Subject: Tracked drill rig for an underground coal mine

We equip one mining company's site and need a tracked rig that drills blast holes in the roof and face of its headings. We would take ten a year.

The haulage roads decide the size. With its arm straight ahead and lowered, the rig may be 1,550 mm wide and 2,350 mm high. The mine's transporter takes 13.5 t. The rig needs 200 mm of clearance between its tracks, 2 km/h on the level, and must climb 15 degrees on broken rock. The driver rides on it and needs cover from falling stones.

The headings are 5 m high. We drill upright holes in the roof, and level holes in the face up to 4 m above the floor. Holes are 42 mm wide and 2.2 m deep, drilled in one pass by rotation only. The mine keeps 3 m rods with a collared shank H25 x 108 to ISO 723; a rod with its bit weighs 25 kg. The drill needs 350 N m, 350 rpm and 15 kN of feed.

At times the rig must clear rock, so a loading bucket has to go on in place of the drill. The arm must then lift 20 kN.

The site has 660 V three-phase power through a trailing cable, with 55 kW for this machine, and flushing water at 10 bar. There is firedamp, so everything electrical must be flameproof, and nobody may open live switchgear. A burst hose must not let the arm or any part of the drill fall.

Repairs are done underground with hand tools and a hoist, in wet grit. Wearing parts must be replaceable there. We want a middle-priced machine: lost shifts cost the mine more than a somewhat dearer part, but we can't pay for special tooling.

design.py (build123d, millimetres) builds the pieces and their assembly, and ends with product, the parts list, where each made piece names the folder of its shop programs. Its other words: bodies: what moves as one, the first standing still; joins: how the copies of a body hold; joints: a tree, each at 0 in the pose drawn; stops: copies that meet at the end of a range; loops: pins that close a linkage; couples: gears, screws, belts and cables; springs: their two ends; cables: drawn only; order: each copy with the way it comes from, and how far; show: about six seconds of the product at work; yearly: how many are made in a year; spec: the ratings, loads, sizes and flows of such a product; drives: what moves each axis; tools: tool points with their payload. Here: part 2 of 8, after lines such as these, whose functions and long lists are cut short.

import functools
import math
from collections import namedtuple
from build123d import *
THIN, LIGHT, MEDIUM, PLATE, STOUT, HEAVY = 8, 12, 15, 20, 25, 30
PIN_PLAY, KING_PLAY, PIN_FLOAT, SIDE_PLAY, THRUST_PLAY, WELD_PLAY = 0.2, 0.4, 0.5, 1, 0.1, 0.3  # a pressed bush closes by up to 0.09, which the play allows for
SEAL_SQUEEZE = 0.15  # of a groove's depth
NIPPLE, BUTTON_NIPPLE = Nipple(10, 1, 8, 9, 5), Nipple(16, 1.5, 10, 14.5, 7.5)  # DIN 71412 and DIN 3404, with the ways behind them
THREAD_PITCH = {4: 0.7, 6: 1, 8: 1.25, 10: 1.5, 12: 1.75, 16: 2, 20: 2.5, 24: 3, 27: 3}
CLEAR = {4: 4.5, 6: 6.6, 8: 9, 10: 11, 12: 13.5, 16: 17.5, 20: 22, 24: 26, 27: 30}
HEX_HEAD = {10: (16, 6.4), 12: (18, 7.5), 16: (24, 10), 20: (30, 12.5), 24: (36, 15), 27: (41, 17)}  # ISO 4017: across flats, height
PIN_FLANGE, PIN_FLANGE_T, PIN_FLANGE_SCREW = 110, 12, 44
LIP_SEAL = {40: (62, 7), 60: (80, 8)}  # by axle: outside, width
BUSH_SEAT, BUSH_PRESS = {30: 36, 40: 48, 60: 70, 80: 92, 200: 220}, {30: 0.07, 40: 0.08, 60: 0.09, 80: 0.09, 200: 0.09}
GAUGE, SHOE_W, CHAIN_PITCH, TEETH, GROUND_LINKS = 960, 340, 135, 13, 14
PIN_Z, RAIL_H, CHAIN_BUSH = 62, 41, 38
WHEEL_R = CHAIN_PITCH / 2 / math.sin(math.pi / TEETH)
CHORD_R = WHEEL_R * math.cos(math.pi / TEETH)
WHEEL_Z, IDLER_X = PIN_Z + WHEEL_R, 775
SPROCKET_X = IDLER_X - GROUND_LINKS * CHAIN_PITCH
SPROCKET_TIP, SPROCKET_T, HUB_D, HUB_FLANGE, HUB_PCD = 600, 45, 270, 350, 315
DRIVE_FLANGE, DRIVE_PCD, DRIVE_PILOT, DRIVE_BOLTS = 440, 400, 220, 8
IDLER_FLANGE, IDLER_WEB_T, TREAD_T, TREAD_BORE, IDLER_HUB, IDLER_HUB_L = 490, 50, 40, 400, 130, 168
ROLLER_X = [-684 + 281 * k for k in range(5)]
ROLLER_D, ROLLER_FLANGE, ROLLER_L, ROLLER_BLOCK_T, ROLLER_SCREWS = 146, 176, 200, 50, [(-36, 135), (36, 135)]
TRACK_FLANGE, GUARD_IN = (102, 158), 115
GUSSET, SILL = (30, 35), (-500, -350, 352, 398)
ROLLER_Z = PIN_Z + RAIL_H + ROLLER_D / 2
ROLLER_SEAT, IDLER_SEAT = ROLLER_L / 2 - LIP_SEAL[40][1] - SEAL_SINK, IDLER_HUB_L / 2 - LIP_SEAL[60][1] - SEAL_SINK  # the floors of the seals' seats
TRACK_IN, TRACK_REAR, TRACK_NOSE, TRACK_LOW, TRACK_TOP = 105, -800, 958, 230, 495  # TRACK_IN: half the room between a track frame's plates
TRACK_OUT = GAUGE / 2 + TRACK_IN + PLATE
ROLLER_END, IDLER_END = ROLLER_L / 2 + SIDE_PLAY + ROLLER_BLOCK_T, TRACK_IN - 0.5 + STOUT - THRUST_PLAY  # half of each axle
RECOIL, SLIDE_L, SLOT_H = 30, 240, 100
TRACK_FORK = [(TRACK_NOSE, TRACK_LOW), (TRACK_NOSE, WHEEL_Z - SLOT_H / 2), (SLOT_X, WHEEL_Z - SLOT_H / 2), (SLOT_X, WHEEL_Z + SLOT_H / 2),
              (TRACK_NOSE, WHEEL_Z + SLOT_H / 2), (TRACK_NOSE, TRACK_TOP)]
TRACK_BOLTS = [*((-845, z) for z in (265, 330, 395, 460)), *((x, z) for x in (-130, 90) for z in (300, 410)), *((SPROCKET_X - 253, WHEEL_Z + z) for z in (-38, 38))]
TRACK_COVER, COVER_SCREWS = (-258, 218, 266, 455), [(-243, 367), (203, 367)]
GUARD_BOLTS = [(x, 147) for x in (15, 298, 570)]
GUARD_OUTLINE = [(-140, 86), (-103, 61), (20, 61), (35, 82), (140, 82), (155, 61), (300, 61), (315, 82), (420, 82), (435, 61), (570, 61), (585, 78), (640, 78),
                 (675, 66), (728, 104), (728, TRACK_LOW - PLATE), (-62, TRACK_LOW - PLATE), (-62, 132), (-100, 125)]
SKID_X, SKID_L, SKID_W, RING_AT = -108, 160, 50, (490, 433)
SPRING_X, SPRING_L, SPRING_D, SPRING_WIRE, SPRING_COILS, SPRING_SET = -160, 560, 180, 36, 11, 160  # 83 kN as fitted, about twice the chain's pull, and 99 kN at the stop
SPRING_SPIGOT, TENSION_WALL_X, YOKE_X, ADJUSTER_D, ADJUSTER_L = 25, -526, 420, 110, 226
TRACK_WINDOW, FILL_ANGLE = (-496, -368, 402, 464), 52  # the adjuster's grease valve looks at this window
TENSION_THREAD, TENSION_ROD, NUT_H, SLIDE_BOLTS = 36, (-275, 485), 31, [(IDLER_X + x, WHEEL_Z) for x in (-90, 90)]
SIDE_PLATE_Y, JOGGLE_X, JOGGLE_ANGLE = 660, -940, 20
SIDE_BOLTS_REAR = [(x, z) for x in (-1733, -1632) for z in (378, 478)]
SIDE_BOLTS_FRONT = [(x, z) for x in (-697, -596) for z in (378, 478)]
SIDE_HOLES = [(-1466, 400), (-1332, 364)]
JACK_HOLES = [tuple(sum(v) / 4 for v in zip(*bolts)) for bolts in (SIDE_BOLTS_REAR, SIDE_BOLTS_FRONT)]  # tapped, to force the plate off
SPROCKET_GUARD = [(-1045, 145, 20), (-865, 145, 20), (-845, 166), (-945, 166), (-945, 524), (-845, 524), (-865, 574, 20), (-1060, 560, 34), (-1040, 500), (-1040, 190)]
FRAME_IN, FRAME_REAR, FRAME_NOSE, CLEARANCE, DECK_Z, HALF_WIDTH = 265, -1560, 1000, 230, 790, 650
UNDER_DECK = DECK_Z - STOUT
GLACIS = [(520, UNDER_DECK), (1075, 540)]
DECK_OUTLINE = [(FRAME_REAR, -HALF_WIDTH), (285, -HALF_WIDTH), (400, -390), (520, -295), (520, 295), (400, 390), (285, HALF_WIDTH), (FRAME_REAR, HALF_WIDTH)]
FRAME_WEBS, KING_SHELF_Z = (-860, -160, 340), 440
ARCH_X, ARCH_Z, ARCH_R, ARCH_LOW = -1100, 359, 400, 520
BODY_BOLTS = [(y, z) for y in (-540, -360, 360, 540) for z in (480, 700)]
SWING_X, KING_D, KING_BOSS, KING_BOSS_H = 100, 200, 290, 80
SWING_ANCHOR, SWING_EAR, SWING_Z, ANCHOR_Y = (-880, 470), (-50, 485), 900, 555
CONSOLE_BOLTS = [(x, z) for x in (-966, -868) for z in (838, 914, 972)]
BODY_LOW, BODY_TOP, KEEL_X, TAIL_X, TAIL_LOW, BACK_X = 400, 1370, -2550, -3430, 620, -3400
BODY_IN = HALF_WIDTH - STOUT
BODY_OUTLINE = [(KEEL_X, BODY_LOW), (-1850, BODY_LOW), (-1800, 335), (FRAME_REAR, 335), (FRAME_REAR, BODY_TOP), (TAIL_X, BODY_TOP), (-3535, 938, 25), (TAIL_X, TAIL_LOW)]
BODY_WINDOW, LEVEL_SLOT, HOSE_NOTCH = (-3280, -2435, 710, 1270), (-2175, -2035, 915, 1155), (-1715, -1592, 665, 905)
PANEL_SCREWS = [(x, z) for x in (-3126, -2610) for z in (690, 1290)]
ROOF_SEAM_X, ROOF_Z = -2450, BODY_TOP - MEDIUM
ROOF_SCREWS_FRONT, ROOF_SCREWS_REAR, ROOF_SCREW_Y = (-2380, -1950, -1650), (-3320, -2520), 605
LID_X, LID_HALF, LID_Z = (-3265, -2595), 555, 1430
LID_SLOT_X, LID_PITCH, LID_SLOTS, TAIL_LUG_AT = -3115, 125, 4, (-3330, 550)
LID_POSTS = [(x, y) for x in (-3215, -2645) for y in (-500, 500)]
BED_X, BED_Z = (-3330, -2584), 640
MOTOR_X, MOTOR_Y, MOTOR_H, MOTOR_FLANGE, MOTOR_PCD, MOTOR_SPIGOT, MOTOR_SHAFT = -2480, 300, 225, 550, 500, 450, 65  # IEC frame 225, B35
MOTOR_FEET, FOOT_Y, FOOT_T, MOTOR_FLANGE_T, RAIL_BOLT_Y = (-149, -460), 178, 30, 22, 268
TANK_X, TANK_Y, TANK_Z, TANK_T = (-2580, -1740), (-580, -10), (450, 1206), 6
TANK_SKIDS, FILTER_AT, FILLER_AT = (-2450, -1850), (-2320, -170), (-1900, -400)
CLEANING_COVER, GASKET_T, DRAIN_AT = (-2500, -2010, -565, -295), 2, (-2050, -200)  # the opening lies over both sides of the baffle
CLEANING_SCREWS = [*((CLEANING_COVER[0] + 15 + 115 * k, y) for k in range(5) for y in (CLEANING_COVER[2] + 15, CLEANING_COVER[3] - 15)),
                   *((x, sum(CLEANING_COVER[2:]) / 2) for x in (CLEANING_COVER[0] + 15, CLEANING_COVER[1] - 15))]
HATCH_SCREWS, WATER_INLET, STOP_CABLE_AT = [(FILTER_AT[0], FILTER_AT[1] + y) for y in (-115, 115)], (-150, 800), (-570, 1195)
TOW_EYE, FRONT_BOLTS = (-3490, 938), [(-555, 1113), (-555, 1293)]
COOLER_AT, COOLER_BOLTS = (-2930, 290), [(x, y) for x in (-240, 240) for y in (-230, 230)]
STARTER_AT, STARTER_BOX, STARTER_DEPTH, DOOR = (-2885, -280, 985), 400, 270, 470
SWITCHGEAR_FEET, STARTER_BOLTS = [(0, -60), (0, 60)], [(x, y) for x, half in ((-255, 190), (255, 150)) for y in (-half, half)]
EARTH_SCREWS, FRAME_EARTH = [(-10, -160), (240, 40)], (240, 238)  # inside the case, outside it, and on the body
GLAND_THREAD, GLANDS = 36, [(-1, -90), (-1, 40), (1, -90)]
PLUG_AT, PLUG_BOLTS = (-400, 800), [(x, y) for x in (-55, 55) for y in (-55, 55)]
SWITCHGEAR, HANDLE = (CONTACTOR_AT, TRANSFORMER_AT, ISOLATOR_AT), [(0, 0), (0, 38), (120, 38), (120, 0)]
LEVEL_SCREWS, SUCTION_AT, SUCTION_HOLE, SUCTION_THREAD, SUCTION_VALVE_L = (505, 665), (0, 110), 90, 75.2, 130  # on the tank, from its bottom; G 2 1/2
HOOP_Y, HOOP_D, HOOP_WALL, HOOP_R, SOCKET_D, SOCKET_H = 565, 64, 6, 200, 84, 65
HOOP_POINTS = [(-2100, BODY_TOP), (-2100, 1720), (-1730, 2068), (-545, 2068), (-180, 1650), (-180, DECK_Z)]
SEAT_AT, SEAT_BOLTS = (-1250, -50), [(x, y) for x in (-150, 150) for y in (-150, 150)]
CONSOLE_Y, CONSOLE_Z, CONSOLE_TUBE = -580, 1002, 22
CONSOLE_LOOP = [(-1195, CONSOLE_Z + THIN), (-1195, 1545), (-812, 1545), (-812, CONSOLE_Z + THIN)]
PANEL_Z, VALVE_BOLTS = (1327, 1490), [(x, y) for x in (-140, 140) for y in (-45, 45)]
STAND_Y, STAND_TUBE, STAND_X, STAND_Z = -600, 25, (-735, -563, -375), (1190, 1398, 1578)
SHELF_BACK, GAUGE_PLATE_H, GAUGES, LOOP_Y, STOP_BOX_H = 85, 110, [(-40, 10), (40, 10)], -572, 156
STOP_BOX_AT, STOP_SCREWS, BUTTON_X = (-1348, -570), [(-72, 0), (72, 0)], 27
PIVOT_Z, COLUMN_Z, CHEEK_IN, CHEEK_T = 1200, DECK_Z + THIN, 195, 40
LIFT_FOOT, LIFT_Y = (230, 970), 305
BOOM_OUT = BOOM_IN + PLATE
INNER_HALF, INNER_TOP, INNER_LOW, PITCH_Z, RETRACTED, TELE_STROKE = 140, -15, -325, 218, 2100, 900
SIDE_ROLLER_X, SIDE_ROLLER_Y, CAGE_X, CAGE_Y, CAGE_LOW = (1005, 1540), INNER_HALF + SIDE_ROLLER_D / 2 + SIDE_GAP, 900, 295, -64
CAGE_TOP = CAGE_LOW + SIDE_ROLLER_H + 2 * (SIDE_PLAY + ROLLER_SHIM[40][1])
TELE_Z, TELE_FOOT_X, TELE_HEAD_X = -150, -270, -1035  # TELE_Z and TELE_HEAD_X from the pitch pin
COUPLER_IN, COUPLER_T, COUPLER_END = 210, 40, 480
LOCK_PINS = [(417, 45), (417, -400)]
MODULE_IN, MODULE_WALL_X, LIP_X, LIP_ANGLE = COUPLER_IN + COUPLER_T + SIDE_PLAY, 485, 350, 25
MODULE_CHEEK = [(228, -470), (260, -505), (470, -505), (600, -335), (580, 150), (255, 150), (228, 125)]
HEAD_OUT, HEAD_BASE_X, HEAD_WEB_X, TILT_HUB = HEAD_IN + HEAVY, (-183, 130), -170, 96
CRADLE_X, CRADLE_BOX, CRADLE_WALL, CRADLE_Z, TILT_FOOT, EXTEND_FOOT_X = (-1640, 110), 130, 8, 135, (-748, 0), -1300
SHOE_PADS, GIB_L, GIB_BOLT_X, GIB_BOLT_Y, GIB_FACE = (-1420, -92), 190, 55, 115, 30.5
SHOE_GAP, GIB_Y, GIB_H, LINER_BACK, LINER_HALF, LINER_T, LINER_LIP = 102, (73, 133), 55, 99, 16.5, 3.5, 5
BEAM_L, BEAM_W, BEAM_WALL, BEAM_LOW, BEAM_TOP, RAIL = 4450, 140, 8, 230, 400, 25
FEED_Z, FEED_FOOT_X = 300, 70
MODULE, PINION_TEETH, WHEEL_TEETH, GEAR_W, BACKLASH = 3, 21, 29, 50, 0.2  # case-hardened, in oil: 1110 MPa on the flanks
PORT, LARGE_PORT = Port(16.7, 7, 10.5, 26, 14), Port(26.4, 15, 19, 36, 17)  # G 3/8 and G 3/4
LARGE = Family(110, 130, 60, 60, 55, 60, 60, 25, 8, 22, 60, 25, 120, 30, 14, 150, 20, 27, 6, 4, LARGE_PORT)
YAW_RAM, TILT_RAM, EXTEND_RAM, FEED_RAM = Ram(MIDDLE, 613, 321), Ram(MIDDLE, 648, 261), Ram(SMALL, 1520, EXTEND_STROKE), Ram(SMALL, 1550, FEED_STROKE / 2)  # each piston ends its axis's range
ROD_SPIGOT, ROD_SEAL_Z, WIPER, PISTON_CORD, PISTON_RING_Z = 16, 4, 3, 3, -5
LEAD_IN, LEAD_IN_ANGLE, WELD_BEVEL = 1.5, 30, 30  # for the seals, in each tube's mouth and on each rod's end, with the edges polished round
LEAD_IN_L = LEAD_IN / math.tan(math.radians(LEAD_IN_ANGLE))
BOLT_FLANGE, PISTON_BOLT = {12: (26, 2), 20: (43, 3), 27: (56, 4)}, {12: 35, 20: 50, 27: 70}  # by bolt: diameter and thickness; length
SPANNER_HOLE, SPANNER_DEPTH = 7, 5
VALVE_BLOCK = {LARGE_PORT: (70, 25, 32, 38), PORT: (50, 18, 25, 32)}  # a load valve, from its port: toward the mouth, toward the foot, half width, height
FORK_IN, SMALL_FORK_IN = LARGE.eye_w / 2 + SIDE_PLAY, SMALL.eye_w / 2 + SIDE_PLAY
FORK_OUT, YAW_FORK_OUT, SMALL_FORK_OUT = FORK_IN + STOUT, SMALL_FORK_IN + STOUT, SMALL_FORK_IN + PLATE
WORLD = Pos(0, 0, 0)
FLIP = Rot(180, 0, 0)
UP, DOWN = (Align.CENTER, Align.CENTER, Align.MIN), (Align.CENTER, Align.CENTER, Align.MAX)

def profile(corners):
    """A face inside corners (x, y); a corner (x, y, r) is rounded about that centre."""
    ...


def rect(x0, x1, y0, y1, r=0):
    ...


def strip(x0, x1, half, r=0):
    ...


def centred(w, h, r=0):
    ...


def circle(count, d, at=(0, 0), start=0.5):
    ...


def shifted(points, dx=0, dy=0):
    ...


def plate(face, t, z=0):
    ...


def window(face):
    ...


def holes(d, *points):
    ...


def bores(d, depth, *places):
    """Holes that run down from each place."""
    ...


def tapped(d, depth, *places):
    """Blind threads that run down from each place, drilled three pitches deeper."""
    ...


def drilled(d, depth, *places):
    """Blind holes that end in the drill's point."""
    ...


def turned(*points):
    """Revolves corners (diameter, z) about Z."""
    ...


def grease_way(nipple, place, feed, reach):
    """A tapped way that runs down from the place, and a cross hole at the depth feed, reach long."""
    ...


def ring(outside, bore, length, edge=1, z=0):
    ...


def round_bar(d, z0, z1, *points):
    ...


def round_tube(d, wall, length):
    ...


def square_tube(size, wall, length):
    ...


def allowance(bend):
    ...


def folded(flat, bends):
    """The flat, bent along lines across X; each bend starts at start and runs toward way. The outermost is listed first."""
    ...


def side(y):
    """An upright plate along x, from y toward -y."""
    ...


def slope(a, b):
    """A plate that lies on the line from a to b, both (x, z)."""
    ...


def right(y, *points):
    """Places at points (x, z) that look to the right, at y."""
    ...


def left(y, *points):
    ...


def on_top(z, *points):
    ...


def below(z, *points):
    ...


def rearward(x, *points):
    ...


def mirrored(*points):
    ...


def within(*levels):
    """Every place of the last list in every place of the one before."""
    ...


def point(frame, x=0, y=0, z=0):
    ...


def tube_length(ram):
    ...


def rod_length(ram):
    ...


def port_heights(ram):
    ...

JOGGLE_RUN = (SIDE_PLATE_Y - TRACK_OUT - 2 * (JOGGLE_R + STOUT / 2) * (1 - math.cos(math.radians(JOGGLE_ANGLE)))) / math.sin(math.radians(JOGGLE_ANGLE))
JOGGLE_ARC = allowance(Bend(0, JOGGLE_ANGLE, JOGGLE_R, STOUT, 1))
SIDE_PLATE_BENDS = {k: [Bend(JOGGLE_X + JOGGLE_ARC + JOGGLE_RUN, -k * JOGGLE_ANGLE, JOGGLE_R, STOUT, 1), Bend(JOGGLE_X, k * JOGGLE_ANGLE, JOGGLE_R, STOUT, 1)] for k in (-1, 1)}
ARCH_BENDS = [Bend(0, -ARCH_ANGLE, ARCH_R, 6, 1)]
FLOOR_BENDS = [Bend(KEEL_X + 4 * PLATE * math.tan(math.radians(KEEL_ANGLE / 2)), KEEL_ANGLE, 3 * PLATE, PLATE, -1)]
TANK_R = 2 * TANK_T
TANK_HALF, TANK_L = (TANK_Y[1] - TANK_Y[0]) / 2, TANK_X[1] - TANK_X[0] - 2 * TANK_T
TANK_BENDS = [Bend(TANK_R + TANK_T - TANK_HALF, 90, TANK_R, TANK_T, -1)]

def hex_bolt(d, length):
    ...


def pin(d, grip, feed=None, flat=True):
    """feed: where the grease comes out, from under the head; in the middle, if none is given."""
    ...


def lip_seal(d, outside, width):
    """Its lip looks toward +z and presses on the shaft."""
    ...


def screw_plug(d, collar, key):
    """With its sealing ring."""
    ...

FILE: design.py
def cylinder_eye(f):
    with BuildPart() as eye:
        plate(profile([(0, 0, f.eye_r), (0.8 * f.eye_r, f.neck), (-0.8 * f.eye_r, f.neck)]), f.eye_w)
        holes(BUSH_SEAT[f.pin], (0, 0))
    return eye.part


def cylinder_base(f):
    """Its nose stops the piston short of the port."""
    with BuildPart() as base:
        turned((0, -f.base), (f.tube - 6, -f.base), (f.tube, 3 - f.base), (f.tube, 0), (f.bore - 0.4, 0), (f.bore - 0.4, f.spigot), (0.72 * f.bore, f.spigot),
               (0.72 * f.bore, f.spigot + f.nose), (0, f.spigot + f.nose))
    return base.part


def cylinder_tube(ram):
    f, length = ram.family, tube_length(ram)
    with BuildPart() as tube:
        turned((f.bore, 0), (f.tube, 0), (f.tube, length), (f.bore + 2 * LEAD_IN, length), (f.bore, length - LEAD_IN_L))
        bores(f.port.hole, f.tube / 2, *[Pos(f.tube / 2 + 1, 0, z) * Rot(0, 90, 0) for z in port_heights(ram)])
    return tube.part


def cylinder_collar(f):
    """Welded over the tube's mouth; the gland screws into it."""
    with BuildPart() as collar:
        turned((f.tube + 0.4, -f.lap), (f.collar - 6, -f.lap), (f.collar, 3 - f.lap), (f.collar, f.thread_l), (f.thread, f.thread_l), (f.thread, 0), (f.tube + 0.4, 0))
    return collar.part


def wiper_z(f):
    return f.thread_l + f.flange - 3 * WIPER


def gland_ring_z(f):
    return -f.pilot / 2 - 0.8 * f.cord


def pocket_depth(f):
    return HEX_HEAD[f.screw][1] + BOLT_FLANGE[f.screw][1] + 1.5


def cylinder_gland(f):
    slide, fit, floor, top = f.rod + 0.3, f.bore - 0.15, f.bore - 1.6 * f.cord, f.thread_l + f.flange
    groove = (gland_ring_z(f), gland_ring_z(f) + 1.6 * f.cord)
    seat_for = lambda depth, z: [(slide, z + 2 * depth), (f.rod + 2 * depth, z + 2 * depth), (f.rod + 2 * depth, z), (slide, z)]
    with BuildPart() as gland:
        turned((slide, -f.pilot - f.nose), (f.bore - 16, -f.pilot - f.nose), (f.bore - 16, -f.pilot), (fit - 2, -f.pilot), (fit, 1 - f.pilot), (fit, groove[0]), (floor, groove[0]),
               (floor, groove[1]), (fit, groove[1]), (fit, 2), (f.thread, 2), (f.thread, f.thread_l - 6), (f.thread - 4, f.thread_l - 6), (f.thread - 4, f.thread_l),
               (f.collar - 8, f.thread_l), (f.collar - 8, top - 2), (f.collar - 12, top), (slide, top), *seat_for(WIPER, wiper_z(f)), *seat_for(f.seal, ROD_SEAL_Z))
        drilled(SPANNER_HOLE, SPANNER_DEPTH, *on_top(top, *circle(4, (f.rod + f.collar) / 2)))  # for a pin spanner
    return gland.part


def cylinder_piston(f):
    """A class 10.9 flange bolt draws it onto the rod, with 1.6 times the cylinder's pull or more; an O-ring seals the spigot."""
    fit, pocket, middle, floor = f.bore - 0.3, round(1.5 * HEX_HEAD[f.screw][0] + 1), -f.piston / 2, pocket_depth(f) - f.piston
    spigot, groove = f.rod + 0.1, f.rod + 2 * PISTON_CORD - 1
    a, b = PISTON_RING_Z + 0.7 * PISTON_CORD, PISTON_RING_Z - 0.7 * PISTON_CORD
    with BuildPart() as piston:
        turned((pocket, -f.piston), (fit - 2, -f.piston), (fit, 1 - f.piston), (fit, middle - f.seal), (f.bore - 2 * f.seal, middle - f.seal), (f.bore - 2 * f.seal, middle + f.seal),
               (fit, middle + f.seal), (fit, -1), (fit - 2, 0), (spigot + 1, 0), (spigot, -0.5), (spigot, a), (groove, a), (groove, b), (spigot, b), (spigot, -ROD_SPIGOT),
               (CLEAR[f.screw], -ROD_SPIGOT), (CLEAR[f.screw], floor), (pocket, floor))
    return piston.part


def weld_groove(ram):
    """One side of the double bevel at a rod's eye, as (y, z) from the root face outward."""
    root, out, end = ram.family.rod / 8, ram.family.rod / 2 + 2, rod_length(ram)
    return [(root, end), (out, end - (out - root) * math.tan(math.radians(WELD_BEVEL)))]


def cylinder_rod(ram):
    """The bevels are filled by the full-penetration weld to the eye, whose bead isn't drawn"""
    f, length, groove = ram.family, rod_length(ram), weld_groove(ram)
    with BuildPart() as rod:
        turned((0, 0), (f.rod - 2 * LEAD_IN, 0), (f.rod, LEAD_IN_L), (f.rod, length), (0, length))
        for k in (-1, 1):
            window(Plane.YZ * profile([(k * y, z) for y, z in (*groove, (groove[1][0], length))]))
        tapped(f.screw, 2 * f.screw + 2, FLIP)
    return rod.part


def piston_bolt(f):
    (flange, t), (flats, height) = BOLT_FLANGE[f.screw], HEX_HEAD[f.screw]
    with BuildPart() as bolt:
        plate(profile(circle(6, flats / math.cos(math.pi / 6), start=0)), height, t)
        turned((0, -PISTON_BOLT[f.screw]), (f.screw, -PISTON_BOLT[f.screw]), (f.screw, 0), (flange, 0), (flange, t), (0, t))
    return bolt.part


def piston_ring(f):
    with BuildPart() as part:
        Torus((f.rod + PISTON_CORD - 1) / 2, PISTON_CORD / 2)
    return part.part


def gland_ring(f):
    return crowned_seal(f.bore - 1.6 * f.cord, f.bore)


def oil_port(p):
    with BuildPart() as part:
        turned((p.throat, -4), (p.hole - 0.2, -4), (p.hole - 0.2, 0), (p.boss, 0), (p.boss, p.height), (p.thread, p.height), (p.thread, 3), (p.throat, 3))
    return part.part


def load_valve(p):
    """Its hollow bolt holds it on the port at the cylinder's base; a steel pipe joins it to the port at the mouth, so that each side pilots the other."""
    ahead, behind, half, height = VALVE_BLOCK[p]
    with BuildPart() as part:
        plate(strip(-ahead, behind, half, 4), height - 6)
        plate(profile(circle(6, p.boss, start=0)), 6, height - 6)
        round_bar(p.thread, 4 - p.height, 0)
        holes(p.throat, (0, 0))
    return part.part


def crowned_seal(floor, face):
    """Lies on its groove's floor (a diameter); the crown is squeezed by the running face."""
    step = face - floor
    half = [(floor, 1), (floor + 0.6 * step, 1), (floor + 0.6 * step, 0.55), (face + SEAL_SQUEEZE * step, 0.25)]
    with BuildPart() as part:
        turned(*((d, (1 - z) * abs(step) / 2) for d, z in half), *((d, (1 + z) * abs(step) / 2) for d, z in half[::-1]))
    return part.part


def seal(bore, outside, width):
    with BuildPart() as part:
        round_tube(outside, (outside - bore) / 2, width)
    return part.part


def side_plate_flat(k):
    straight = JOGGLE_X + JOGGLE_ARC
    with BuildPart() as flat:
        plate(profile([(-1853, 335), (-1606, 335), (-1332, 168), (straight, 168), (straight + JOGGLE_RUN, 335), (-548, 335), (-548, 522), (-1853, 522)]), STOUT)
        if k < 0:
            holes(80, *SIDE_HOLES)
    return flat.part


def side_plate(k):
    """k: -1 on the right, 1 on the left. It ties the track frame to the rear body and shields the travel drive."""
    lift = k * (SIDE_PLATE_Y - TRACK_OUT)
    with BuildPart() as part:
        add(folded(side_plate_flat(k), SIDE_PLATE_BENDS[k]))
        holes(CLEAR[20], *SIDE_BOLTS_REAR, *SIDE_BOLTS_FRONT)
        holes(24, *JACK_HOLES)
        face = on_top if k < 0 else below
        with Locations(*face(STOUT * (k < 0), *SIDE_BOLTS_REAR), *face(STOUT * (k < 0) + lift, *SIDE_BOLTS_FRONT)):
            Cone(CLEAR[20] / 2, 20, 20 - CLEAR[20] / 2, align=DOWN, mode=Mode.SUBTRACT)
    return part.part


def module_cheek_flat():
    with BuildPart() as flat:
        plate(profile(MODULE_CHEEK), STOUT)
        holes(LARGE.pin, *LOCK_PINS)
        holes(45, (LOCK_PINS[0][0], -160))
    return flat.part


def arch_flat():
    with BuildPart() as flat:
        plate(strip(-20, allowance(ARCH_BENDS[0]) + 20, (HALF_WIDTH - PLATE - FRAME_IN - HEAVY) / 2), 6)
    return flat.part


def body_floor_flat():
    with BuildPart() as flat:
        plate(strip(KEEL_X - 895, FRAME_REAR, BODY_IN), PLATE)
        holes(CLEAR[16], *TANK_BOLTS)
        holes(70, DRAIN_AT)
    return flat.part


def tank_shell_flat():
    rim = TANK_BENDS[0].start - allowance(TANK_BENDS[0]) - (TANK_Z[1] - TANK_Z[0] - TANK_R - TANK_T)
    with BuildPart() as flat:
        plate(strip(rim, TANK_HALF - TANK_T, TANK_L / 2), TANK_T)
    return flat.part


def chain_pins():
    """The chain's pins (x, z), forward along the ground."""
    step = math.tau / TEETH
    round_wheel = lambda x, sign: [(x + sign * WHEEL_R * math.sin(k * step), WHEEL_Z - WHEEL_R * math.cos(k * step)) for k in range(TEETH // 2 + 1)]
    front, rear = round_wheel(IDLER_X, 1), round_wheel(SPROCKET_X, -1)
    return [*((SPROCKET_X + k * CHAIN_PITCH, PIN_Z) for k in range(1, GROUND_LINKS)), *front,
            *((front[-1][0] - k * CHAIN_PITCH, front[-1][1]) for k in range(1, GROUND_LINKS + 1)), *rear[::-1]]


def chain_link():
    """A pair of cranked links with pin, bush and triple-grouser shoe; y points to the wheels."""
    shoe = [(6, -34), (6, -44), *(p for x in (16, 62, 108) for p in ((x - 4, -44), (x, -PIN_Z), (x + 11, -PIN_Z), (x + 15, -44))), (CHAIN_PITCH - 1, -44), (CHAIN_PITCH - 1, -34)]
    with BuildPart() as link:
        plate(profile(shoe), SHOE_W, -SHOE_W / 2)
        for z in (-66, 48):
            plate(profile([(0, 0, 27), (22, -35), (80, -35), (80, RAIL_H), (12, RAIL_H)]), 18, z)
        for z in (-49, 28):
            plate(profile([(55, -35), (113, -35), (CHAIN_PITCH, 0, 26), (120, RAIL_H), (55, RAIL_H)]), 21, z)
        round_bar(CHAIN_BUSH, -72, 72)
    return link.part


def tapped_holes(d, depth, places):
    return [{"male": False, "d": d, "pitch": THREAD_PITCH[d], "from": point(p), "to": point(p, z=-depth)} for p in places]


BED_SCREWS = [(MOTOR_X + x, MOTOR_Y + y) for x in MOTOR_FEET for y in (-RAIL_BOLT_Y, RAIL_BOLT_Y)]
FOOT_SCREWS = [(MOTOR_X + x, MOTOR_Y + y) for x in MOTOR_FEET for y in (-FOOT_Y, FOOT_Y)]
ROOF_SCREWS = [mirrored(*[(x, ROOF_SCREW_Y) for x in xs]) for xs in (ROOF_SCREWS_FRONT, ROOF_SCREWS_REAR)]
SWITCHGEAR_SCREWS = [p for at in SWITCHGEAR for p in shifted(SWITCHGEAR_FEET, *at)]
ANCHORS = mirrored(SWING_ANCHOR)
FORK_Z = (SWING_Z - FORK_OUT, SWING_Z + FORK_IN)
PANEL_AT = ((CONSOLE_LOOP[0][0] + CONSOLE_LOOP[2][0]) / 2, sum(PANEL_Z) / 2)
SHELF = Pos((STAND_X[0] + STAND_X[2]) / 2, STAND_Y - STAND_TUBE / 2 + SHELF_BACK, STAND_Z[0] + STAND_TUBE / 2)
GAUGE_PLATE = Pos((STAND_X[1] + STAND_X[2]) / 2, STAND_Y + 2, STAND_Z[2] - STAND_TUBE / 2 - GAUGE_PLATE_H / 2) * side(0)
LEVEL_GLASS = right(TANK_Y[0] - LIGHT, (sum(LEVEL_SLOT[:2]) / 2, TANK_Z[0] + sum(LEVEL_SCREWS) / 2))[0]
LEVEL_HOLES = [(0, z - sum(LEVEL_SCREWS) / 2) for z in LEVEL_SCREWS]
SOCKET = rearward(BACK_X, PLUG_AT)[0]
SHOE_GIBS = [x + k * SHOE_GAP for x in SHOE_PADS for k in (-1, 1)]
FEED_EYE = (FEED_FOOT_X + FEED_RAM.closed, FEED_Z)
TELE_FOOT, TELE_HEAD = (TELE_FOOT_X, PITCH_Z + TELE_Z), (TELE_HEAD_X, TELE_Z)
TANK_BOLTS = [(x, y) for x in TANK_SKIDS for y in (-480, -110)]
TANK = Pos(sum(TANK_X) / 2, sum(TANK_Y) / 2, TANK_Z[0])
GUARD_LINE = slope(HOOP_POINTS[3], HOOP_POINTS[4])
GIB_BOLTS = [(-GIB_BOLT_X, GIB_BOLT_Y), (GIB_BOLT_X, GIB_BOLT_Y)]
TURNS = [Rot(0, 0, 180), WORLD]
GRIP = {"fork": 2 * FORK_OUT, "roller": 2 * BOOM_OUT, "lock": 2 * (MODULE_IN + 2 * STOUT), "pitch": 2 * (COUPLER_IN + COUPLER_T + STOUT), "side roller": CAGE_TOP - CAGE_LOW + 2 * MEDIUM,
        "tilt": 2 * HEAD_OUT, "tilt foot": CRADLE_BOX + 2 * STOUT, "yaw fork": 2 * YAW_FORK_OUT, "small fork": 2 * SMALL_FORK_OUT, "tube": BEAM_W,
        "traveller": 2 * (SMALL_FORK_IN + THIN), "lift": LIFT_Y + FORK_OUT - CHEEK_IN, "axle": 2 * ROLLER_END - PIN_FLOAT}  # what each pin spans


def gib_bolts(*stations):
    return [(x + dx, y) for x in stations for dx, y in mirrored(*GIB_BOLTS)]


def gib_places(z, *stations):
    return within([Pos(x, 0, z) for x in stations], TURNS)


def flange_screws(at, angle=0):
    return circle(2, 2 * PIN_FLANGE_SCREW, at, angle / 180)


def gland_places(z=STARTER_DEPTH / 2):
    return [Pos(k * STARTER_BOX / 2, y, z) * Rot(0, 90 * k, 0) for k, y in GLANDS]


def gear_blank(teeth, bore):
    with BuildPart() as blank:
        ring(MODULE * (teeth + 2), bore, GEAR_W, 0.3)
    return blank.part


# ---- The pieces


# Main frame
def make_frame_floor():
    with BuildPart() as piece:
        plate(strip(FRAME_REAR + HEAVY, FRAME_NOSE - PLATE, FRAME_IN), PLATE)
        holes(KING_BOSS, (SWING_X, 0))  # access to the king post
    return piece.part


def make_frame_side():
    nose_top = GLACIS[0][1] + (FRAME_NOSE - GLACIS[0][0]) * (GLACIS[1][1] - GLACIS[0][1]) / (GLACIS[1][0] - GLACIS[0][0])
    with BuildPart() as piece:
        plate(profile([(FRAME_REAR + HEAVY, CLEARANCE), (FRAME_NOSE, CLEARANCE), (FRAME_NOSE, nose_top), GLACIS[0], (FRAME_REAR + HEAVY, UNDER_DECK)]), HEAVY)
        holes(168, (SPROCKET_X, WHEEL_Z))  # for the travel motor
    return piece.part


def make_frame_web():
    with BuildPart() as piece:
        plate(rect(-FRAME_IN, FRAME_IN, CLEARANCE + PLATE, UNDER_DECK), PLATE)
        holes(160, (0, 600))
    return piece.part


def make_king_shelf():
    with BuildPart() as piece:
        plate(strip(FRAME_WEBS[1] + PLATE, FRAME_WEBS[2], FRAME_IN), STOUT)
        holes(KING_BOSS + WELD_PLAY, (SWING_X, 0))
    return piece.part


def make_king_boss():
    with BuildPart() as piece:
        ring(KING_BOSS, BUSH_SEAT[KING_D], KING_BOSS_H)
    return piece.part


def make_nose_plate():
    with BuildPart() as piece:
        plate(rect(-FRAME_IN, FRAME_IN, CLEARANCE, 570.3), PLATE)
    return piece.part


def make_frame_bulkhead():
    half = [(FRAME_IN + HEAVY, CLEARANCE), (FRAME_IN + HEAVY, BODY_LOW), (HALF_WIDTH, BODY_LOW), (HALF_WIDTH, UNDER_DECK)]
    with BuildPart() as piece:
        plate(profile([*half, *((-y, z) for y, z in half[::-1])]), HEAVY)
        holes(24, *BODY_BOLTS)
    return piece.part


def make_deck():
    with BuildPart() as piece:
        plate(profile(DECK_OUTLINE), STOUT)
        holes(KING_BOSS + WELD_PLAY, (SWING_X, 0))
        holes(170, (-965, -170))  # for the travel hoses
        holes(10, *shifted(STOP_SCREWS, *STOP_BOX_AT))
    return piece.part


def make_glacis():
    with BuildPart() as piece:
        plate(strip(0, math.dist(*GLACIS), FRAME_IN + HEAVY), PLATE)
    return piece.part


def make_rear_track_pad():
    with BuildPart() as piece:
        plate(rect(-890, -800, 235, 490), 60)
        holes(24, *TRACK_BOLTS[:4])
    return piece.part


def make_front_track_pad():
    with BuildPart() as piece:
        plate(rect(-175, 135, 260, 455), 60)
        holes(24, *TRACK_BOLTS[4:8])
    return piece.part


def make_tail_track_pad():
    with BuildPart() as piece:
        plate(rect(SPROCKET_X - 283, SPROCKET_X - 223, WHEEL_Z - 70, WHEEL_Z + 70), 60)
        holes(24, *TRACK_BOLTS[8:])  # backs the travel drive from behind
    return piece.part


def make_deck_doubler():
    with BuildPart() as piece:
        plate(rect(-1060, -740, FRAME_IN + HEAVY, 600), HEAVY)  # under a swing anchor
    return piece.part


def make_fender_cheek():
    with BuildPart() as piece:
        plate(rect(FRAME_REAR + HEAVY, -1200, ARCH_LOW + 4, UNDER_DECK), PLATE)
        holes(2 * ARCH_R, (ARCH_X, ARCH_Z))
    return piece.part


def make_fender_liner():
    with BuildPart() as piece:
        add(folded(arch_flat(), ARCH_BENDS))
    return piece.part


def make_anchor_cheek():
    with BuildPart() as piece:
        plate(profile([(-1005, DECK_Z), (-835, DECK_Z), (-835, CONSOLE_Z - 2), (-1005, CONSOLE_Z - 2)]), STOUT)
        holes(12, *CONSOLE_BOLTS)
    return piece.part


def make_anchor_post():
    with BuildPart() as piece:
        plate(strip(DECK_Z, CONSOLE_Z - 2, ANCHOR_Y - SWING_ANCHOR[1]), STOUT)
    return piece.part


def make_anchor_lug():
    half = ANCHOR_Y - SWING_ANCHOR[1]
    with BuildPart() as piece:
        plate(profile([(-100, -half), (10, -half), (0, 0, 58), (10, half), (-100, half)]), STOUT)
        holes(LARGE.pin, (0, 0))
        holes(10, *flange_screws((0, 0), 90))
    return piece.part


def make_hoop_socket():
    with BuildPart() as piece:
        round_tube(SOCKET_D, (SOCKET_D - HOOP_D - 1) / 2, SOCKET_H)
        bores(CLEAR[12], 2 * SOCKET_D, *left(SOCKET_D, (0, SOCKET_H / 2)))
    return piece.part


def make_seat_rail():
    with BuildPart() as piece:
        Box(400, 60, 40, align=UP)
        holes(12, *[(x, 0) for x, _ in SEAT_BOLTS[::2]])
    return piece.part


def make_short_stand_post():
    with BuildPart() as piece:
        square_tube(STAND_TUBE, 2.5, STAND_Z[1] + STAND_TUBE / 2 - DECK_Z)
    return piece.part


def make_tall_stand_post():
    with BuildPart() as piece:
        square_tube(STAND_TUBE, 2.5, STAND_Z[2] + STAND_TUBE / 2 - DECK_Z)
    return piece.part


def make_stand_riser():
    with BuildPart() as piece:
        square_tube(STAND_TUBE, 2.5, STAND_Z[2] - STAND_Z[1] + STAND_TUBE)
    return piece.part


def make_long_stand_rail():
    with BuildPart() as piece:
        square_tube(STAND_TUBE, 2.5, STAND_X[2] - STAND_X[0] - STAND_TUBE)
    return piece.part


def make_step_rail():
    with BuildPart() as piece:
        square_tube(STAND_TUBE, 2.5, STAND_X[1] - STAND_X[0] - STAND_TUBE)
    return piece.part


def make_top_stand_rail():
    with BuildPart() as piece:
        square_tube(STAND_TUBE, 2.5, STAND_X[2] - STAND_X[1] - STAND_TUBE)
    return piece.part


def make_valve_shelf():
    with BuildPart() as piece:
        plate(rect(-165, 165, -SHELF_BACK, 70, 8), 6)
        holes(CLEAR[10], *VALVE_BOLTS)
    return piece.part


def make_gauge_plate():
    with BuildPart() as piece:
        plate(centred(STAND_X[2] - STAND_X[1] - STAND_TUBE, GAUGE_PLATE_H), 4)
        holes(CLEAR[12], *GAUGES)
        for x in (-50, 0, 50):
            window(Pos(x, -42) * centred(34, 12, 5))
    return piece.part


def make_lashing_ring():
    with BuildPart() as piece:
        plate(rect(-25, 25, 32, 62, 6), 46)
        with Locations((0, 0, 32)):
            Torus(52, 9)
    return piece.part


# Track frames and running gear
def make_outer_track_plate():
    with BuildPart() as piece:
        plate(profile([(TRACK_REAR, TRACK_LOW), *TRACK_FORK, (TRACK_REAR, TRACK_TOP)]), PLATE)
        window(rect(*TRACK_WINDOW, 16))
        window(rect(TRACK_COVER[0] + 35, TRACK_COVER[1] - 35, TRACK_COVER[2] + 8, TRACK_COVER[3] - 15, 15))
        holes(20, *SIDE_BOLTS_FRONT)
        holes(12, *COVER_SCREWS)
    return piece.part


def make_inner_track_plate():
    with BuildPart() as piece:
        plate(profile([(SPROCKET_X, WHEEL_Z, 235), (-870, TRACK_LOW), *TRACK_FORK, (-880, TRACK_TOP)]), PLATE)
        plate(rect(SPROCKET_X - 285, SPROCKET_X, WHEEL_Z - 72, WHEEL_Z + 72, 15), PLATE)
        holes(DRIVE_PILOT + 0.4, (SPROCKET_X, WHEEL_Z))
        holes(16, *circle(DRIVE_BOLTS, DRIVE_PCD, (SPROCKET_X, WHEEL_Z)))
        holes(CLEAR[24], *TRACK_BOLTS)
    return piece.part


def make_track_top():
    with BuildPart() as piece:
        plate(strip(TRACK_REAR, 520, TRACK_IN), MEDIUM)
    return piece.part


def make_track_flange():
    with BuildPart() as piece:
        plate(rect(TRACK_REAR, 730, *TRACK_FLANGE), PLATE)
        holes(CLEAR[12], *[p for x in ROLLER_X for p in shifted(ROLLER_SCREWS, x)])
    return piece.part


def make_track_gusset():
    with BuildPart() as piece:
        plate(profile([(0, 0), (GUSSET[0], 0), (GUSSET[0], 8), (6, GUSSET[1]), (0, GUSSET[1])]), THIN)
    return piece.part


def make_window_sill():
    with BuildPart() as piece:
        plate(rect(*SILL, 6), PLATE)
    return piece.part


def make_tension_wall():
    with BuildPart() as piece:
        plate(rect(-TRACK_IN, TRACK_IN, 275, TRACK_TOP - 5), HEAVY)
        holes(TENSION_THREAD + 10, (0, WHEEL_Z))
    return piece.part


def make_roller_guard():
    with BuildPart() as piece:
        plate(profile(GUARD_OUTLINE), PLATE)
        for x in ROLLER_X[3:]:
            window(Pos(x, 0) * profile([(-62, 215), (-62, 150), (0, 130), (62, 150), (62, 215)]))
        holes(CLEAR[20], *GUARD_BOLTS)
    return piece.part


def make_guard_tie():
    with BuildPart() as piece:
        round_bar(32, 0, 2 * GUARD_IN)
        tapped(20, 36, Pos(0, 0, 2 * GUARD_IN), FLIP)
    return piece.part


def make_chain_skid():
    top = WHEEL_Z + CHORD_R - RAIL_H - 0.2
    with BuildPart() as piece:
        plate(profile([(-SKID_L / 2, TRACK_TOP + 10), (SKID_L / 2, TRACK_TOP + 10), (SKID_L / 2 - 14, top - 14, 14), (14 - SKID_L / 2, top - 14, 14)]), SKID_W)
    return piece.part


def make_track_cover():
    with BuildPart() as piece:
        plate(rect(*TRACK_COVER, 6), 6)
        holes(CLEAR[12], *COVER_SCREWS)
    return piece.part


def make_track_roller():
    inside = [(44, ROLLER_SEAT - 40), (BUSH_SEAT[40], ROLLER_SEAT - 40), (BUSH_SEAT[40], ROLLER_SEAT), (LIP_SEAL[40][0], ROLLER_SEAT), (LIP_SEAL[40][0], ROLLER_L / 2)]
    half = [*inside, (80, ROLLER_L / 2), (80, 86), (ROLLER_FLANGE - 6, 86), (ROLLER_FLANGE, 83), (ROLLER_FLANGE, 70), (ROLLER_D, 70)]
    with BuildPart() as piece:
        turned(*half, *((d, -z) for d, z in half[::-1]))
    return piece.part


def make_roller_axle():
    return pin(40, GRIP["axle"], ROLLER_END - ROLLER_SEAT + 47.5, flat=False)


def make_roller_seal():
    return lip_seal(40 - PIN_PLAY, *LIP_SEAL[40])


def make_idler_seal():
    return lip_seal(60 - PIN_PLAY, *LIP_SEAL[60])


def make_roller_block():
    top = TRACK_LOW - PLATE - ROLLER_Z
    with BuildPart() as piece:
        plate(profile([(-50, top), (-50, -12), (0, 0, 36), (50, -12), (50, top)]), ROLLER_BLOCK_T)
        holes(40, (0, 0))
        tapped(12, 24, *[Pos(x, top, y - ROLLER_L / 2 - SIDE_PLAY) * Rot(-90, 0, 0) for x, y in ROLLER_SCREWS])
    return piece.part


def make_idler_web():
    with BuildPart() as piece:
        round_tube(IDLER_FLANGE, (IDLER_FLANGE - IDLER_HUB - WELD_PLAY) / 2, IDLER_WEB_T)
    return piece.part


def make_idler_tread():
    with BuildPart() as piece:
        round_tube(2 * (CHORD_R - RAIL_H - 0.1), CHORD_R - RAIL_H - 0.1 - TREAD_BORE / 2, TREAD_T)
    return piece.part

def make_idler_hub():
    shoulder, floor = (IDLER_HUB_L - IDLER_WEB_T) / 2, IDLER_HUB_L / 2 - IDLER_SEAT
    end = [(LIP_SEAL[60][0], 0), (LIP_SEAL[60][0], floor), (BUSH_SEAT[60], floor)]
    with BuildPart() as piece:
        turned((IDLER_HUB + 20, 0), (IDLER_HUB + 20, shoulder), (IDLER_HUB, shoulder), (IDLER_HUB, IDLER_HUB_L - 1), (IDLER_HUB - 2, IDLER_HUB_L), *((d, IDLER_HUB_L - z) for d, z in end), *end[::-1])
    return piece.part


def make_idler_axle():
    with BuildPart() as piece:
        round_bar(60 - PIN_PLAY, -IDLER_END, IDLER_END)
        grease_way(NIPPLE, Pos(0, 0, IDLER_END), 118, 30)  # between the bushes
    return piece.part


def make_yoke_arm():
    with BuildPart() as piece:
        plate(rect(YOKE_X + HEAVY, IDLER_X + 125, WHEEL_Z - 65, WHEEL_Z + 65), PLATE)
        holes(60, (IDLER_X, WHEEL_Z))
    return piece.part


def make_yoke_slide():
    with BuildPart() as piece:
        plate(Pos(IDLER_X, WHEEL_Z) * centred(SLIDE_L, SLOT_H - 0.6), STOUT)
        holes(60, (IDLER_X, WHEEL_Z))
        holes(16, *SLIDE_BOLTS)  # its seam to the yoke arm is dressed flush
    return piece.part


def make_axle_keeper():
    with BuildPart() as piece:
        plate(Pos(IDLER_X, WHEEL_Z) * centred(230, 80, 10), LIGHT)
        holes(CLEAR[16], *SLIDE_BOLTS)
    return piece.part


def make_yoke_bridge():
    with BuildPart() as piece:
        plate(centred(2 * TRACK_IN - 1, 130), HEAVY)
        holes(TENSION_THREAD + 10, (0, 0))
    return piece.part


def spring_seat(hole):
    """Its spigot centres the spring"""
    spigot = SPRING_D - 2 * SPRING_WIRE - 2
    with BuildPart() as part:
        turned((hole, 0), (SPRING_D, 0), (SPRING_D, PLATE), (spigot, PLATE), (spigot, PLATE + SPRING_SPIGOT - 5), (spigot - 6, PLATE + SPRING_SPIGOT), (hole, PLATE + SPRING_SPIGOT))
    return part.part


def make_yoke_seat():
    return spring_seat(TENSION_THREAD + 10)


def make_slide_cover():
    with BuildPart() as piece:
        plate(profile([(415, 285), (925, 310, 25), (925, 415, 25), (415, 440)]), MEDIUM)
        holes(26, (IDLER_X, WHEEL_Z))
        holes(CLEAR[16], *SLIDE_BOLTS)
    return piece.part


def make_spring_seat():
    return spring_seat(TENSION_THREAD + 2)


def make_track_adjuster():
    base, face = TENSION_WALL_X + HEAVY, SPRING_X - PLATE - NUT_H
    valve = left(ADJUSTER_D / 2, (0, sum(TRACK_WINDOW[:2]) / 2))[0]
    with BuildPart() as piece:
        turned((0, base - HEAVY - NUT_H - 3), (TENSION_THREAD, base - HEAVY - NUT_H - 3), (TENSION_THREAD, base), (ADJUSTER_D, base), (ADJUSTER_D, base + ADJUSTER_L), (70, base + ADJUSTER_L), (70, face),
               (TENSION_THREAD, face), (TENSION_THREAD, TENSION_ROD[0] - 2), (0, TENSION_ROD[0] - 2))  # barrel and ram as one
        add(valve * Solid.revolve(Plane.XZ * profile([(0, -5), (13, -5), (13, 18), (7, 18), (7, 24), (11, 25), (11, 28), (0, 29)]), 360, Axis.Z))
    return piece.part


def make_recoil_spring():
    with BuildPart() as piece:
        round_tube(SPRING_D, SPRING_WIRE, SPRING_L)
    return piece.part


def make_tension_rod():
    with BuildPart() as piece:
        round_bar(TENSION_THREAD, *TENSION_ROD)
    return piece.part


def make_tension_nut():
    with BuildPart() as piece:
        plate(profile(circle(6, 63.5, start=0)), NUT_H)
        holes(TENSION_THREAD, (0, 0))
    return piece.part


def make_travel_motor():
    with BuildPart() as piece:
        turned((0, -205), (150, -205), (160, -195), (160, -PLATE), (DRIVE_PILOT - 0.1, -PLATE), (DRIVE_PILOT - 0.1, 0), (DRIVE_FLANGE, 0), (DRIVE_FLANGE, STOUT), (200, STOUT), (200, 170), (0, 170))
        holes(CLEAR[16], *circle(DRIVE_BOLTS, DRIVE_PCD))
    return piece.part


def make_travel_hub():
    face = TRACK_IN - SPROCKET_T / 2
    with BuildPart() as piece:
        turned((200.2, STOUT + 0.2), (HUB_D, STOUT + 0.2), (HUB_D, face - 28), (HUB_FLANGE, face - 28), (HUB_FLANGE, face), (HUB_D - 0.1, face), (HUB_D - 0.1, 240), (HUB_D - 30, 255), (0, 255), (0, 170.2), (200.2, 170.2))
        bores(16, 28, *on_top(face, *circle(DRIVE_BOLTS, HUB_PCD)))
    return piece.part


def make_sprocket():
    with BuildPart() as piece:
        round_bar(SPROCKET_TIP, 0, SPROCKET_T)
        gap = profile([(WHEEL_R, 0, CHAIN_BUSH / 2 + 0.2), (WHEEL_R + 40, -52), (WHEEL_R + 40, 52)])
        for k in range(TEETH):
            window(Rot(0, 0, 360 * k / TEETH - 90) * gap)
        holes(HUB_D + 1, (0, 0))
        holes(CLEAR[16], *circle(DRIVE_BOLTS, HUB_PCD))
    return piece.part


def make_track():
    pins, link = chain_pins(), chain_link()
    with BuildPart() as piece:
        add([slope(a, b) * Rot(90, 0, 0) * link for a, b in zip(pins, pins[1:] + pins[:1])])
    return piece.part


def make_right_side_plate():
    return side_plate(-1)


def make_left_side_plate():
    return side_plate(1)


def make_sprocket_guard():
    with BuildPart() as piece:
        plate(profile(SPROCKET_GUARD), MEDIUM)
        holes(18, (-1025, 550), (-930, 550))
    return piece.part


# Rear body
def make_body_floor():
    with BuildPart() as piece:
        add(folded(body_floor_flat(), FLOOR_BENDS))
    return piece.part


def make_body_wall():
    with BuildPart() as piece:
        plate(profile(BODY_OUTLINE), STOUT)
        window(rect(*BODY_WINDOW, 12))
        window(rect(*LEVEL_SLOT, 40))
        window(rect(*HOSE_NOTCH, 28))
        holes(LARGE.pin, TOW_EYE)
        holes(45, (-3335, 1290))
        holes(20, *SIDE_BOLTS_REAR)
        holes(12, *PANEL_SCREWS)
    return piece.part


def make_body_front():
    with BuildPart() as piece:
        plate(rect(-BODY_IN, BODY_IN, BODY_LOW + PLATE, ROOF_Z), PLATE)
        window(rect(-270, 270, 805, 1010, 40))
        holes(40, STOP_CABLE_AT)
        holes(16, *FRONT_BOLTS)
        holes(CLEAR[24], *BODY_BOLTS)
    return piece.part


def make_body_back():
    with BuildPart() as piece:
        plate(rect(-BODY_IN, BODY_IN, 634, ROOF_Z), PLATE)
        holes(80, PLUG_AT)
        holes(23, WATER_INLET)
        holes(12, *shifted(PLUG_BOLTS, *PLUG_AT))
        for z in range(740, 1100, 70):  # air for the motor
            window(Pos(MOTOR_Y, z) * centred(400, 34, 16))
    return piece.part


def make_roof_ledge():
    with BuildPart() as piece:
        with Locations(((BACK_X + FRAME_REAR) / 2, 0)):
            Box(FRAME_REAR - BACK_X - 2 * PLATE, 40, PLATE, align=UP)
        holes(12, *[(x, 0) for x in (*ROOF_SCREWS_FRONT, *ROOF_SCREWS_REAR)])
    return piece.part


def make_motor_bed():
    with BuildPart() as piece:
        plate(strip(*BED_X, BODY_IN), PLATE)
        holes(16, *BED_SCREWS)
        holes(40, *FOOT_SCREWS)
    return piece.part


def make_starter_wall():
    with BuildPart() as piece:
        plate(rect(-290, 290, BED_Z - STARTER_AT[2], 260, 10), PLATE)
        holes(16, *STARTER_BOLTS)
        holes(8, FRAME_EARTH)
    return piece.part


def make_side_plate_pad():
    with BuildPart() as piece:
        plate(rect(-1790, -1575, 338, 520, 10), SIDE_PLATE_Y - HALF_WIDTH)
        holes(CLEAR[20], *SIDE_BOLTS_REAR)
    return piece.part


def make_front_roof():
    with BuildPart() as piece:
        plate(strip(ROOF_SEAM_X + 1, FRAME_REAR, BODY_IN - 1), MEDIUM)
        holes(CLEAR[12], *ROOF_SCREWS[0])
        holes(110, FILLER_AT)
        holes(170, FILTER_AT)
        holes(10, *HATCH_SCREWS)
    return piece.part


def make_filter_hatch():
    with BuildPart() as piece:
        plate(Pos(FILTER_AT) * centred(200, 270, 60), 5)
        holes(CLEAR[10], *HATCH_SCREWS)
    return piece.part


def make_grommet():
    with BuildPart() as piece:
        turned((12, -4), (39, -4), (43, 0), (40, 0), (40, PLATE), (50, PLATE), (50, PLATE + 4), (12, PLATE + 4))
    return piece.part


def make_rear_roof():
    with BuildPart() as piece:
        plate(strip(BACK_X, ROOF_SEAM_X - 1, BODY_IN - 1), MEDIUM)
        window(Pos(COOLER_AT) * centred(420, 400, 30))
        holes(CLEAR[12], *ROOF_SCREWS[1], *shifted(COOLER_BOLTS, *COOLER_AT))
    return piece.part


def make_lid_post():
    with BuildPart() as piece:
        round_bar(40, 0, LID_Z - BODY_TOP)
        holes(12, (0, 0))
    return piece.part


def make_tail_lug():
    with BuildPart() as piece:
        plate(profile([(-70, 0), (70, 0), (28, 45, 18), (-28, 45, 18)]), PLATE)
        holes(28, (0, 30))
    return piece.part


def make_cooler_lid():
    with BuildPart() as piece:
        plate(strip(*LID_X, LID_HALF, 15), THIN)
        for k in range(LID_SLOTS):
            for y in (-250, 250):
                window(Pos(LID_SLOT_X + k * LID_PITCH, y) * centred(36, 400, 17))
        holes(CLEAR[12], *LID_POSTS)
    return piece.part


def make_lid_rib():
    with BuildPart() as piece:
        Box(60, 2 * LID_HALF - 170, MEDIUM, align=UP)
    return piece.part


def make_vent_panel():
    with BuildPart() as piece:
        plate(rect(BODY_WINDOW[0] - 30, BODY_WINDOW[1] + 30, BODY_WINDOW[2] - 45, BODY_WINDOW[3] + 45, 45), 6)
        for x in (-3040, -2675):
            for z in (810, 990, 1170):
                window(Pos(x, z) * centred(270, 60, 29))
        holes(CLEAR[12], *PANEL_SCREWS)
    return piece.part


def make_tank_shell():
    with BuildPart() as piece:
        add(folded(tank_shell_flat(), TANK_BENDS))
        bores(CLEAR[10], 10, *[Pos(-TANK_HALF - 1, -55, z) * Rot(0, -90, 0) for z in LEVEL_SCREWS])
        bores(LARGE_PORT.hole, 10, *below(-1, (DRAIN_AT[1] - sum(TANK_Y) / 2, sum(TANK_X) / 2 - DRAIN_AT[0])))
    return piece.part


def make_tank_side():
    with BuildPart() as piece:
        plate(rect(-TANK_L / 2, TANK_L / 2, 0, TANK_Z[1] - TANK_Z[0]), TANK_T)
        holes(SUCTION_HOLE, SUCTION_AT)
    return piece.part


def make_level_pad():
    with BuildPart() as piece:
        plate(centred(56, LEVEL_SCREWS[1] - LEVEL_SCREWS[0] + 56, 10), LIGHT)
        holes(10, *LEVEL_HOLES)
    return piece.part


def make_tank_end():
    r = TANK_R + TANK_T
    with BuildPart() as piece:
        plate(profile([(r - TANK_HALF, r, r), (TANK_HALF, 0), (TANK_HALF, TANK_Z[1] - TANK_Z[0]), (-TANK_HALF, TANK_Z[1] - TANK_Z[0])]), TANK_T)
    return piece.part


def make_tank_baffle():
    with BuildPart() as piece:
        plate(profile([(40 - TANK_HALF, TANK_T), (TANK_HALF - 40, TANK_T), (TANK_HALF - TANK_T, 60), (TANK_HALF - TANK_T, 480), (TANK_T - TANK_HALF, 480), (TANK_T - TANK_HALF, 60)]), TANK_T)
    return piece.part


def make_tank_lid():
    with BuildPart() as piece:
        plate(rect(*TANK_X, *TANK_Y), LIGHT)
        holes(131, FILTER_AT)
        holes(81, FILLER_AT)
        holes(10, *circle(4, 170, FILTER_AT), *circle(4, 125, FILLER_AT), *CLEANING_SCREWS)
        window(cleaning_hole())
    return piece.part


def cleaning_hole():
    x0, x1, y0, y1 = CLEANING_COVER
    return rect(x0 + 32, x1 - 32, y0 + 32, y1 - 32, 30)


def make_cleaning_cover():
    with BuildPart() as piece:
        plate(rect(*CLEANING_COVER, 15), 6)
        holes(CLEAR[10], *CLEANING_SCREWS)
    return piece.part


def make_cover_gasket():
    with BuildPart() as piece:
        plate(rect(*CLEANING_COVER, 15), GASKET_T)
        window(cleaning_hole())
        holes(CLEAR[10], *CLEANING_SCREWS)
    return piece.part


def make_drain_plug():
    return screw_plug(LARGE_PORT.thread, 32, 12)


def make_tank_skid():
    with BuildPart() as piece:
        Box(80, 2 * TANK_HALF - 60, TANK_Z[0] - BODY_LOW - PLATE, align=UP)
        holes(16, *[(0, y - sum(TANK_Y) / 2) for _, y in TANK_BOLTS[:2]])
    return piece.part


def make_suction_port():
    with BuildPart() as piece:
        turned((SUCTION_THREAD, -TANK_T), (SUCTION_HOLE - 0.4, -TANK_T), (SUCTION_HOLE - 0.4, 0), (110, 0), (110, 25), (SUCTION_THREAD, 25))
    return piece.part


def make_suction_valve():
    with BuildPart() as piece:
        turned((0, -180), (70, -180), (70, -25), (SUCTION_THREAD, -25), (SUCTION_THREAD, 0), (96, 0), (96, 25), (116, 35), (116, 95), (96, 105), (96, SUCTION_VALVE_L), (63, SUCTION_VALVE_L), (63, -176), (0, -176))
        plate(rect(-12, 12, 50, 78), 24, 53)
        plate(rect(-12, 12, 72, 78), 150, -10)
    return piece.part


def make_return_filter():
    with BuildPart() as piece:
        turned((0, -330), (130, -330), (130, 0), (200, 0), (200, 12), (140, 12), (140, 85), (110, 100), (0, 100))
        holes(CLEAR[10], *circle(4, 170))
    return piece.part


def make_filler():
    with BuildPart() as piece:
        turned((0, -140), (80, -140), (80, 0), (150, 0), (150, 8), (90, 8), (90, 150), (100, 150), (100, 172), (0, 172))
        holes(CLEAR[10], *circle(4, 125))
    return piece.part


def make_level_glass():
    with BuildPart() as piece:
        plate(centred(44, LEVEL_SCREWS[1] - LEVEL_SCREWS[0] + 44, 20), 18)
        holes(CLEAR[10], *LEVEL_HOLES)
        bores(8, LEVEL_SCREWS[1] - LEVEL_SCREWS[0], *left(LEVEL_HOLES[1][1], (0, 9)))  # the oil column
    return piece.part


def make_banjo_bolt():
    with BuildPart() as piece:
        add(hex_bolt(10, 30))
        bores(5, 25, *below(-30, (0, 0)))
        bores(4, 12, *left(6, (0, -9)))
    return piece.part
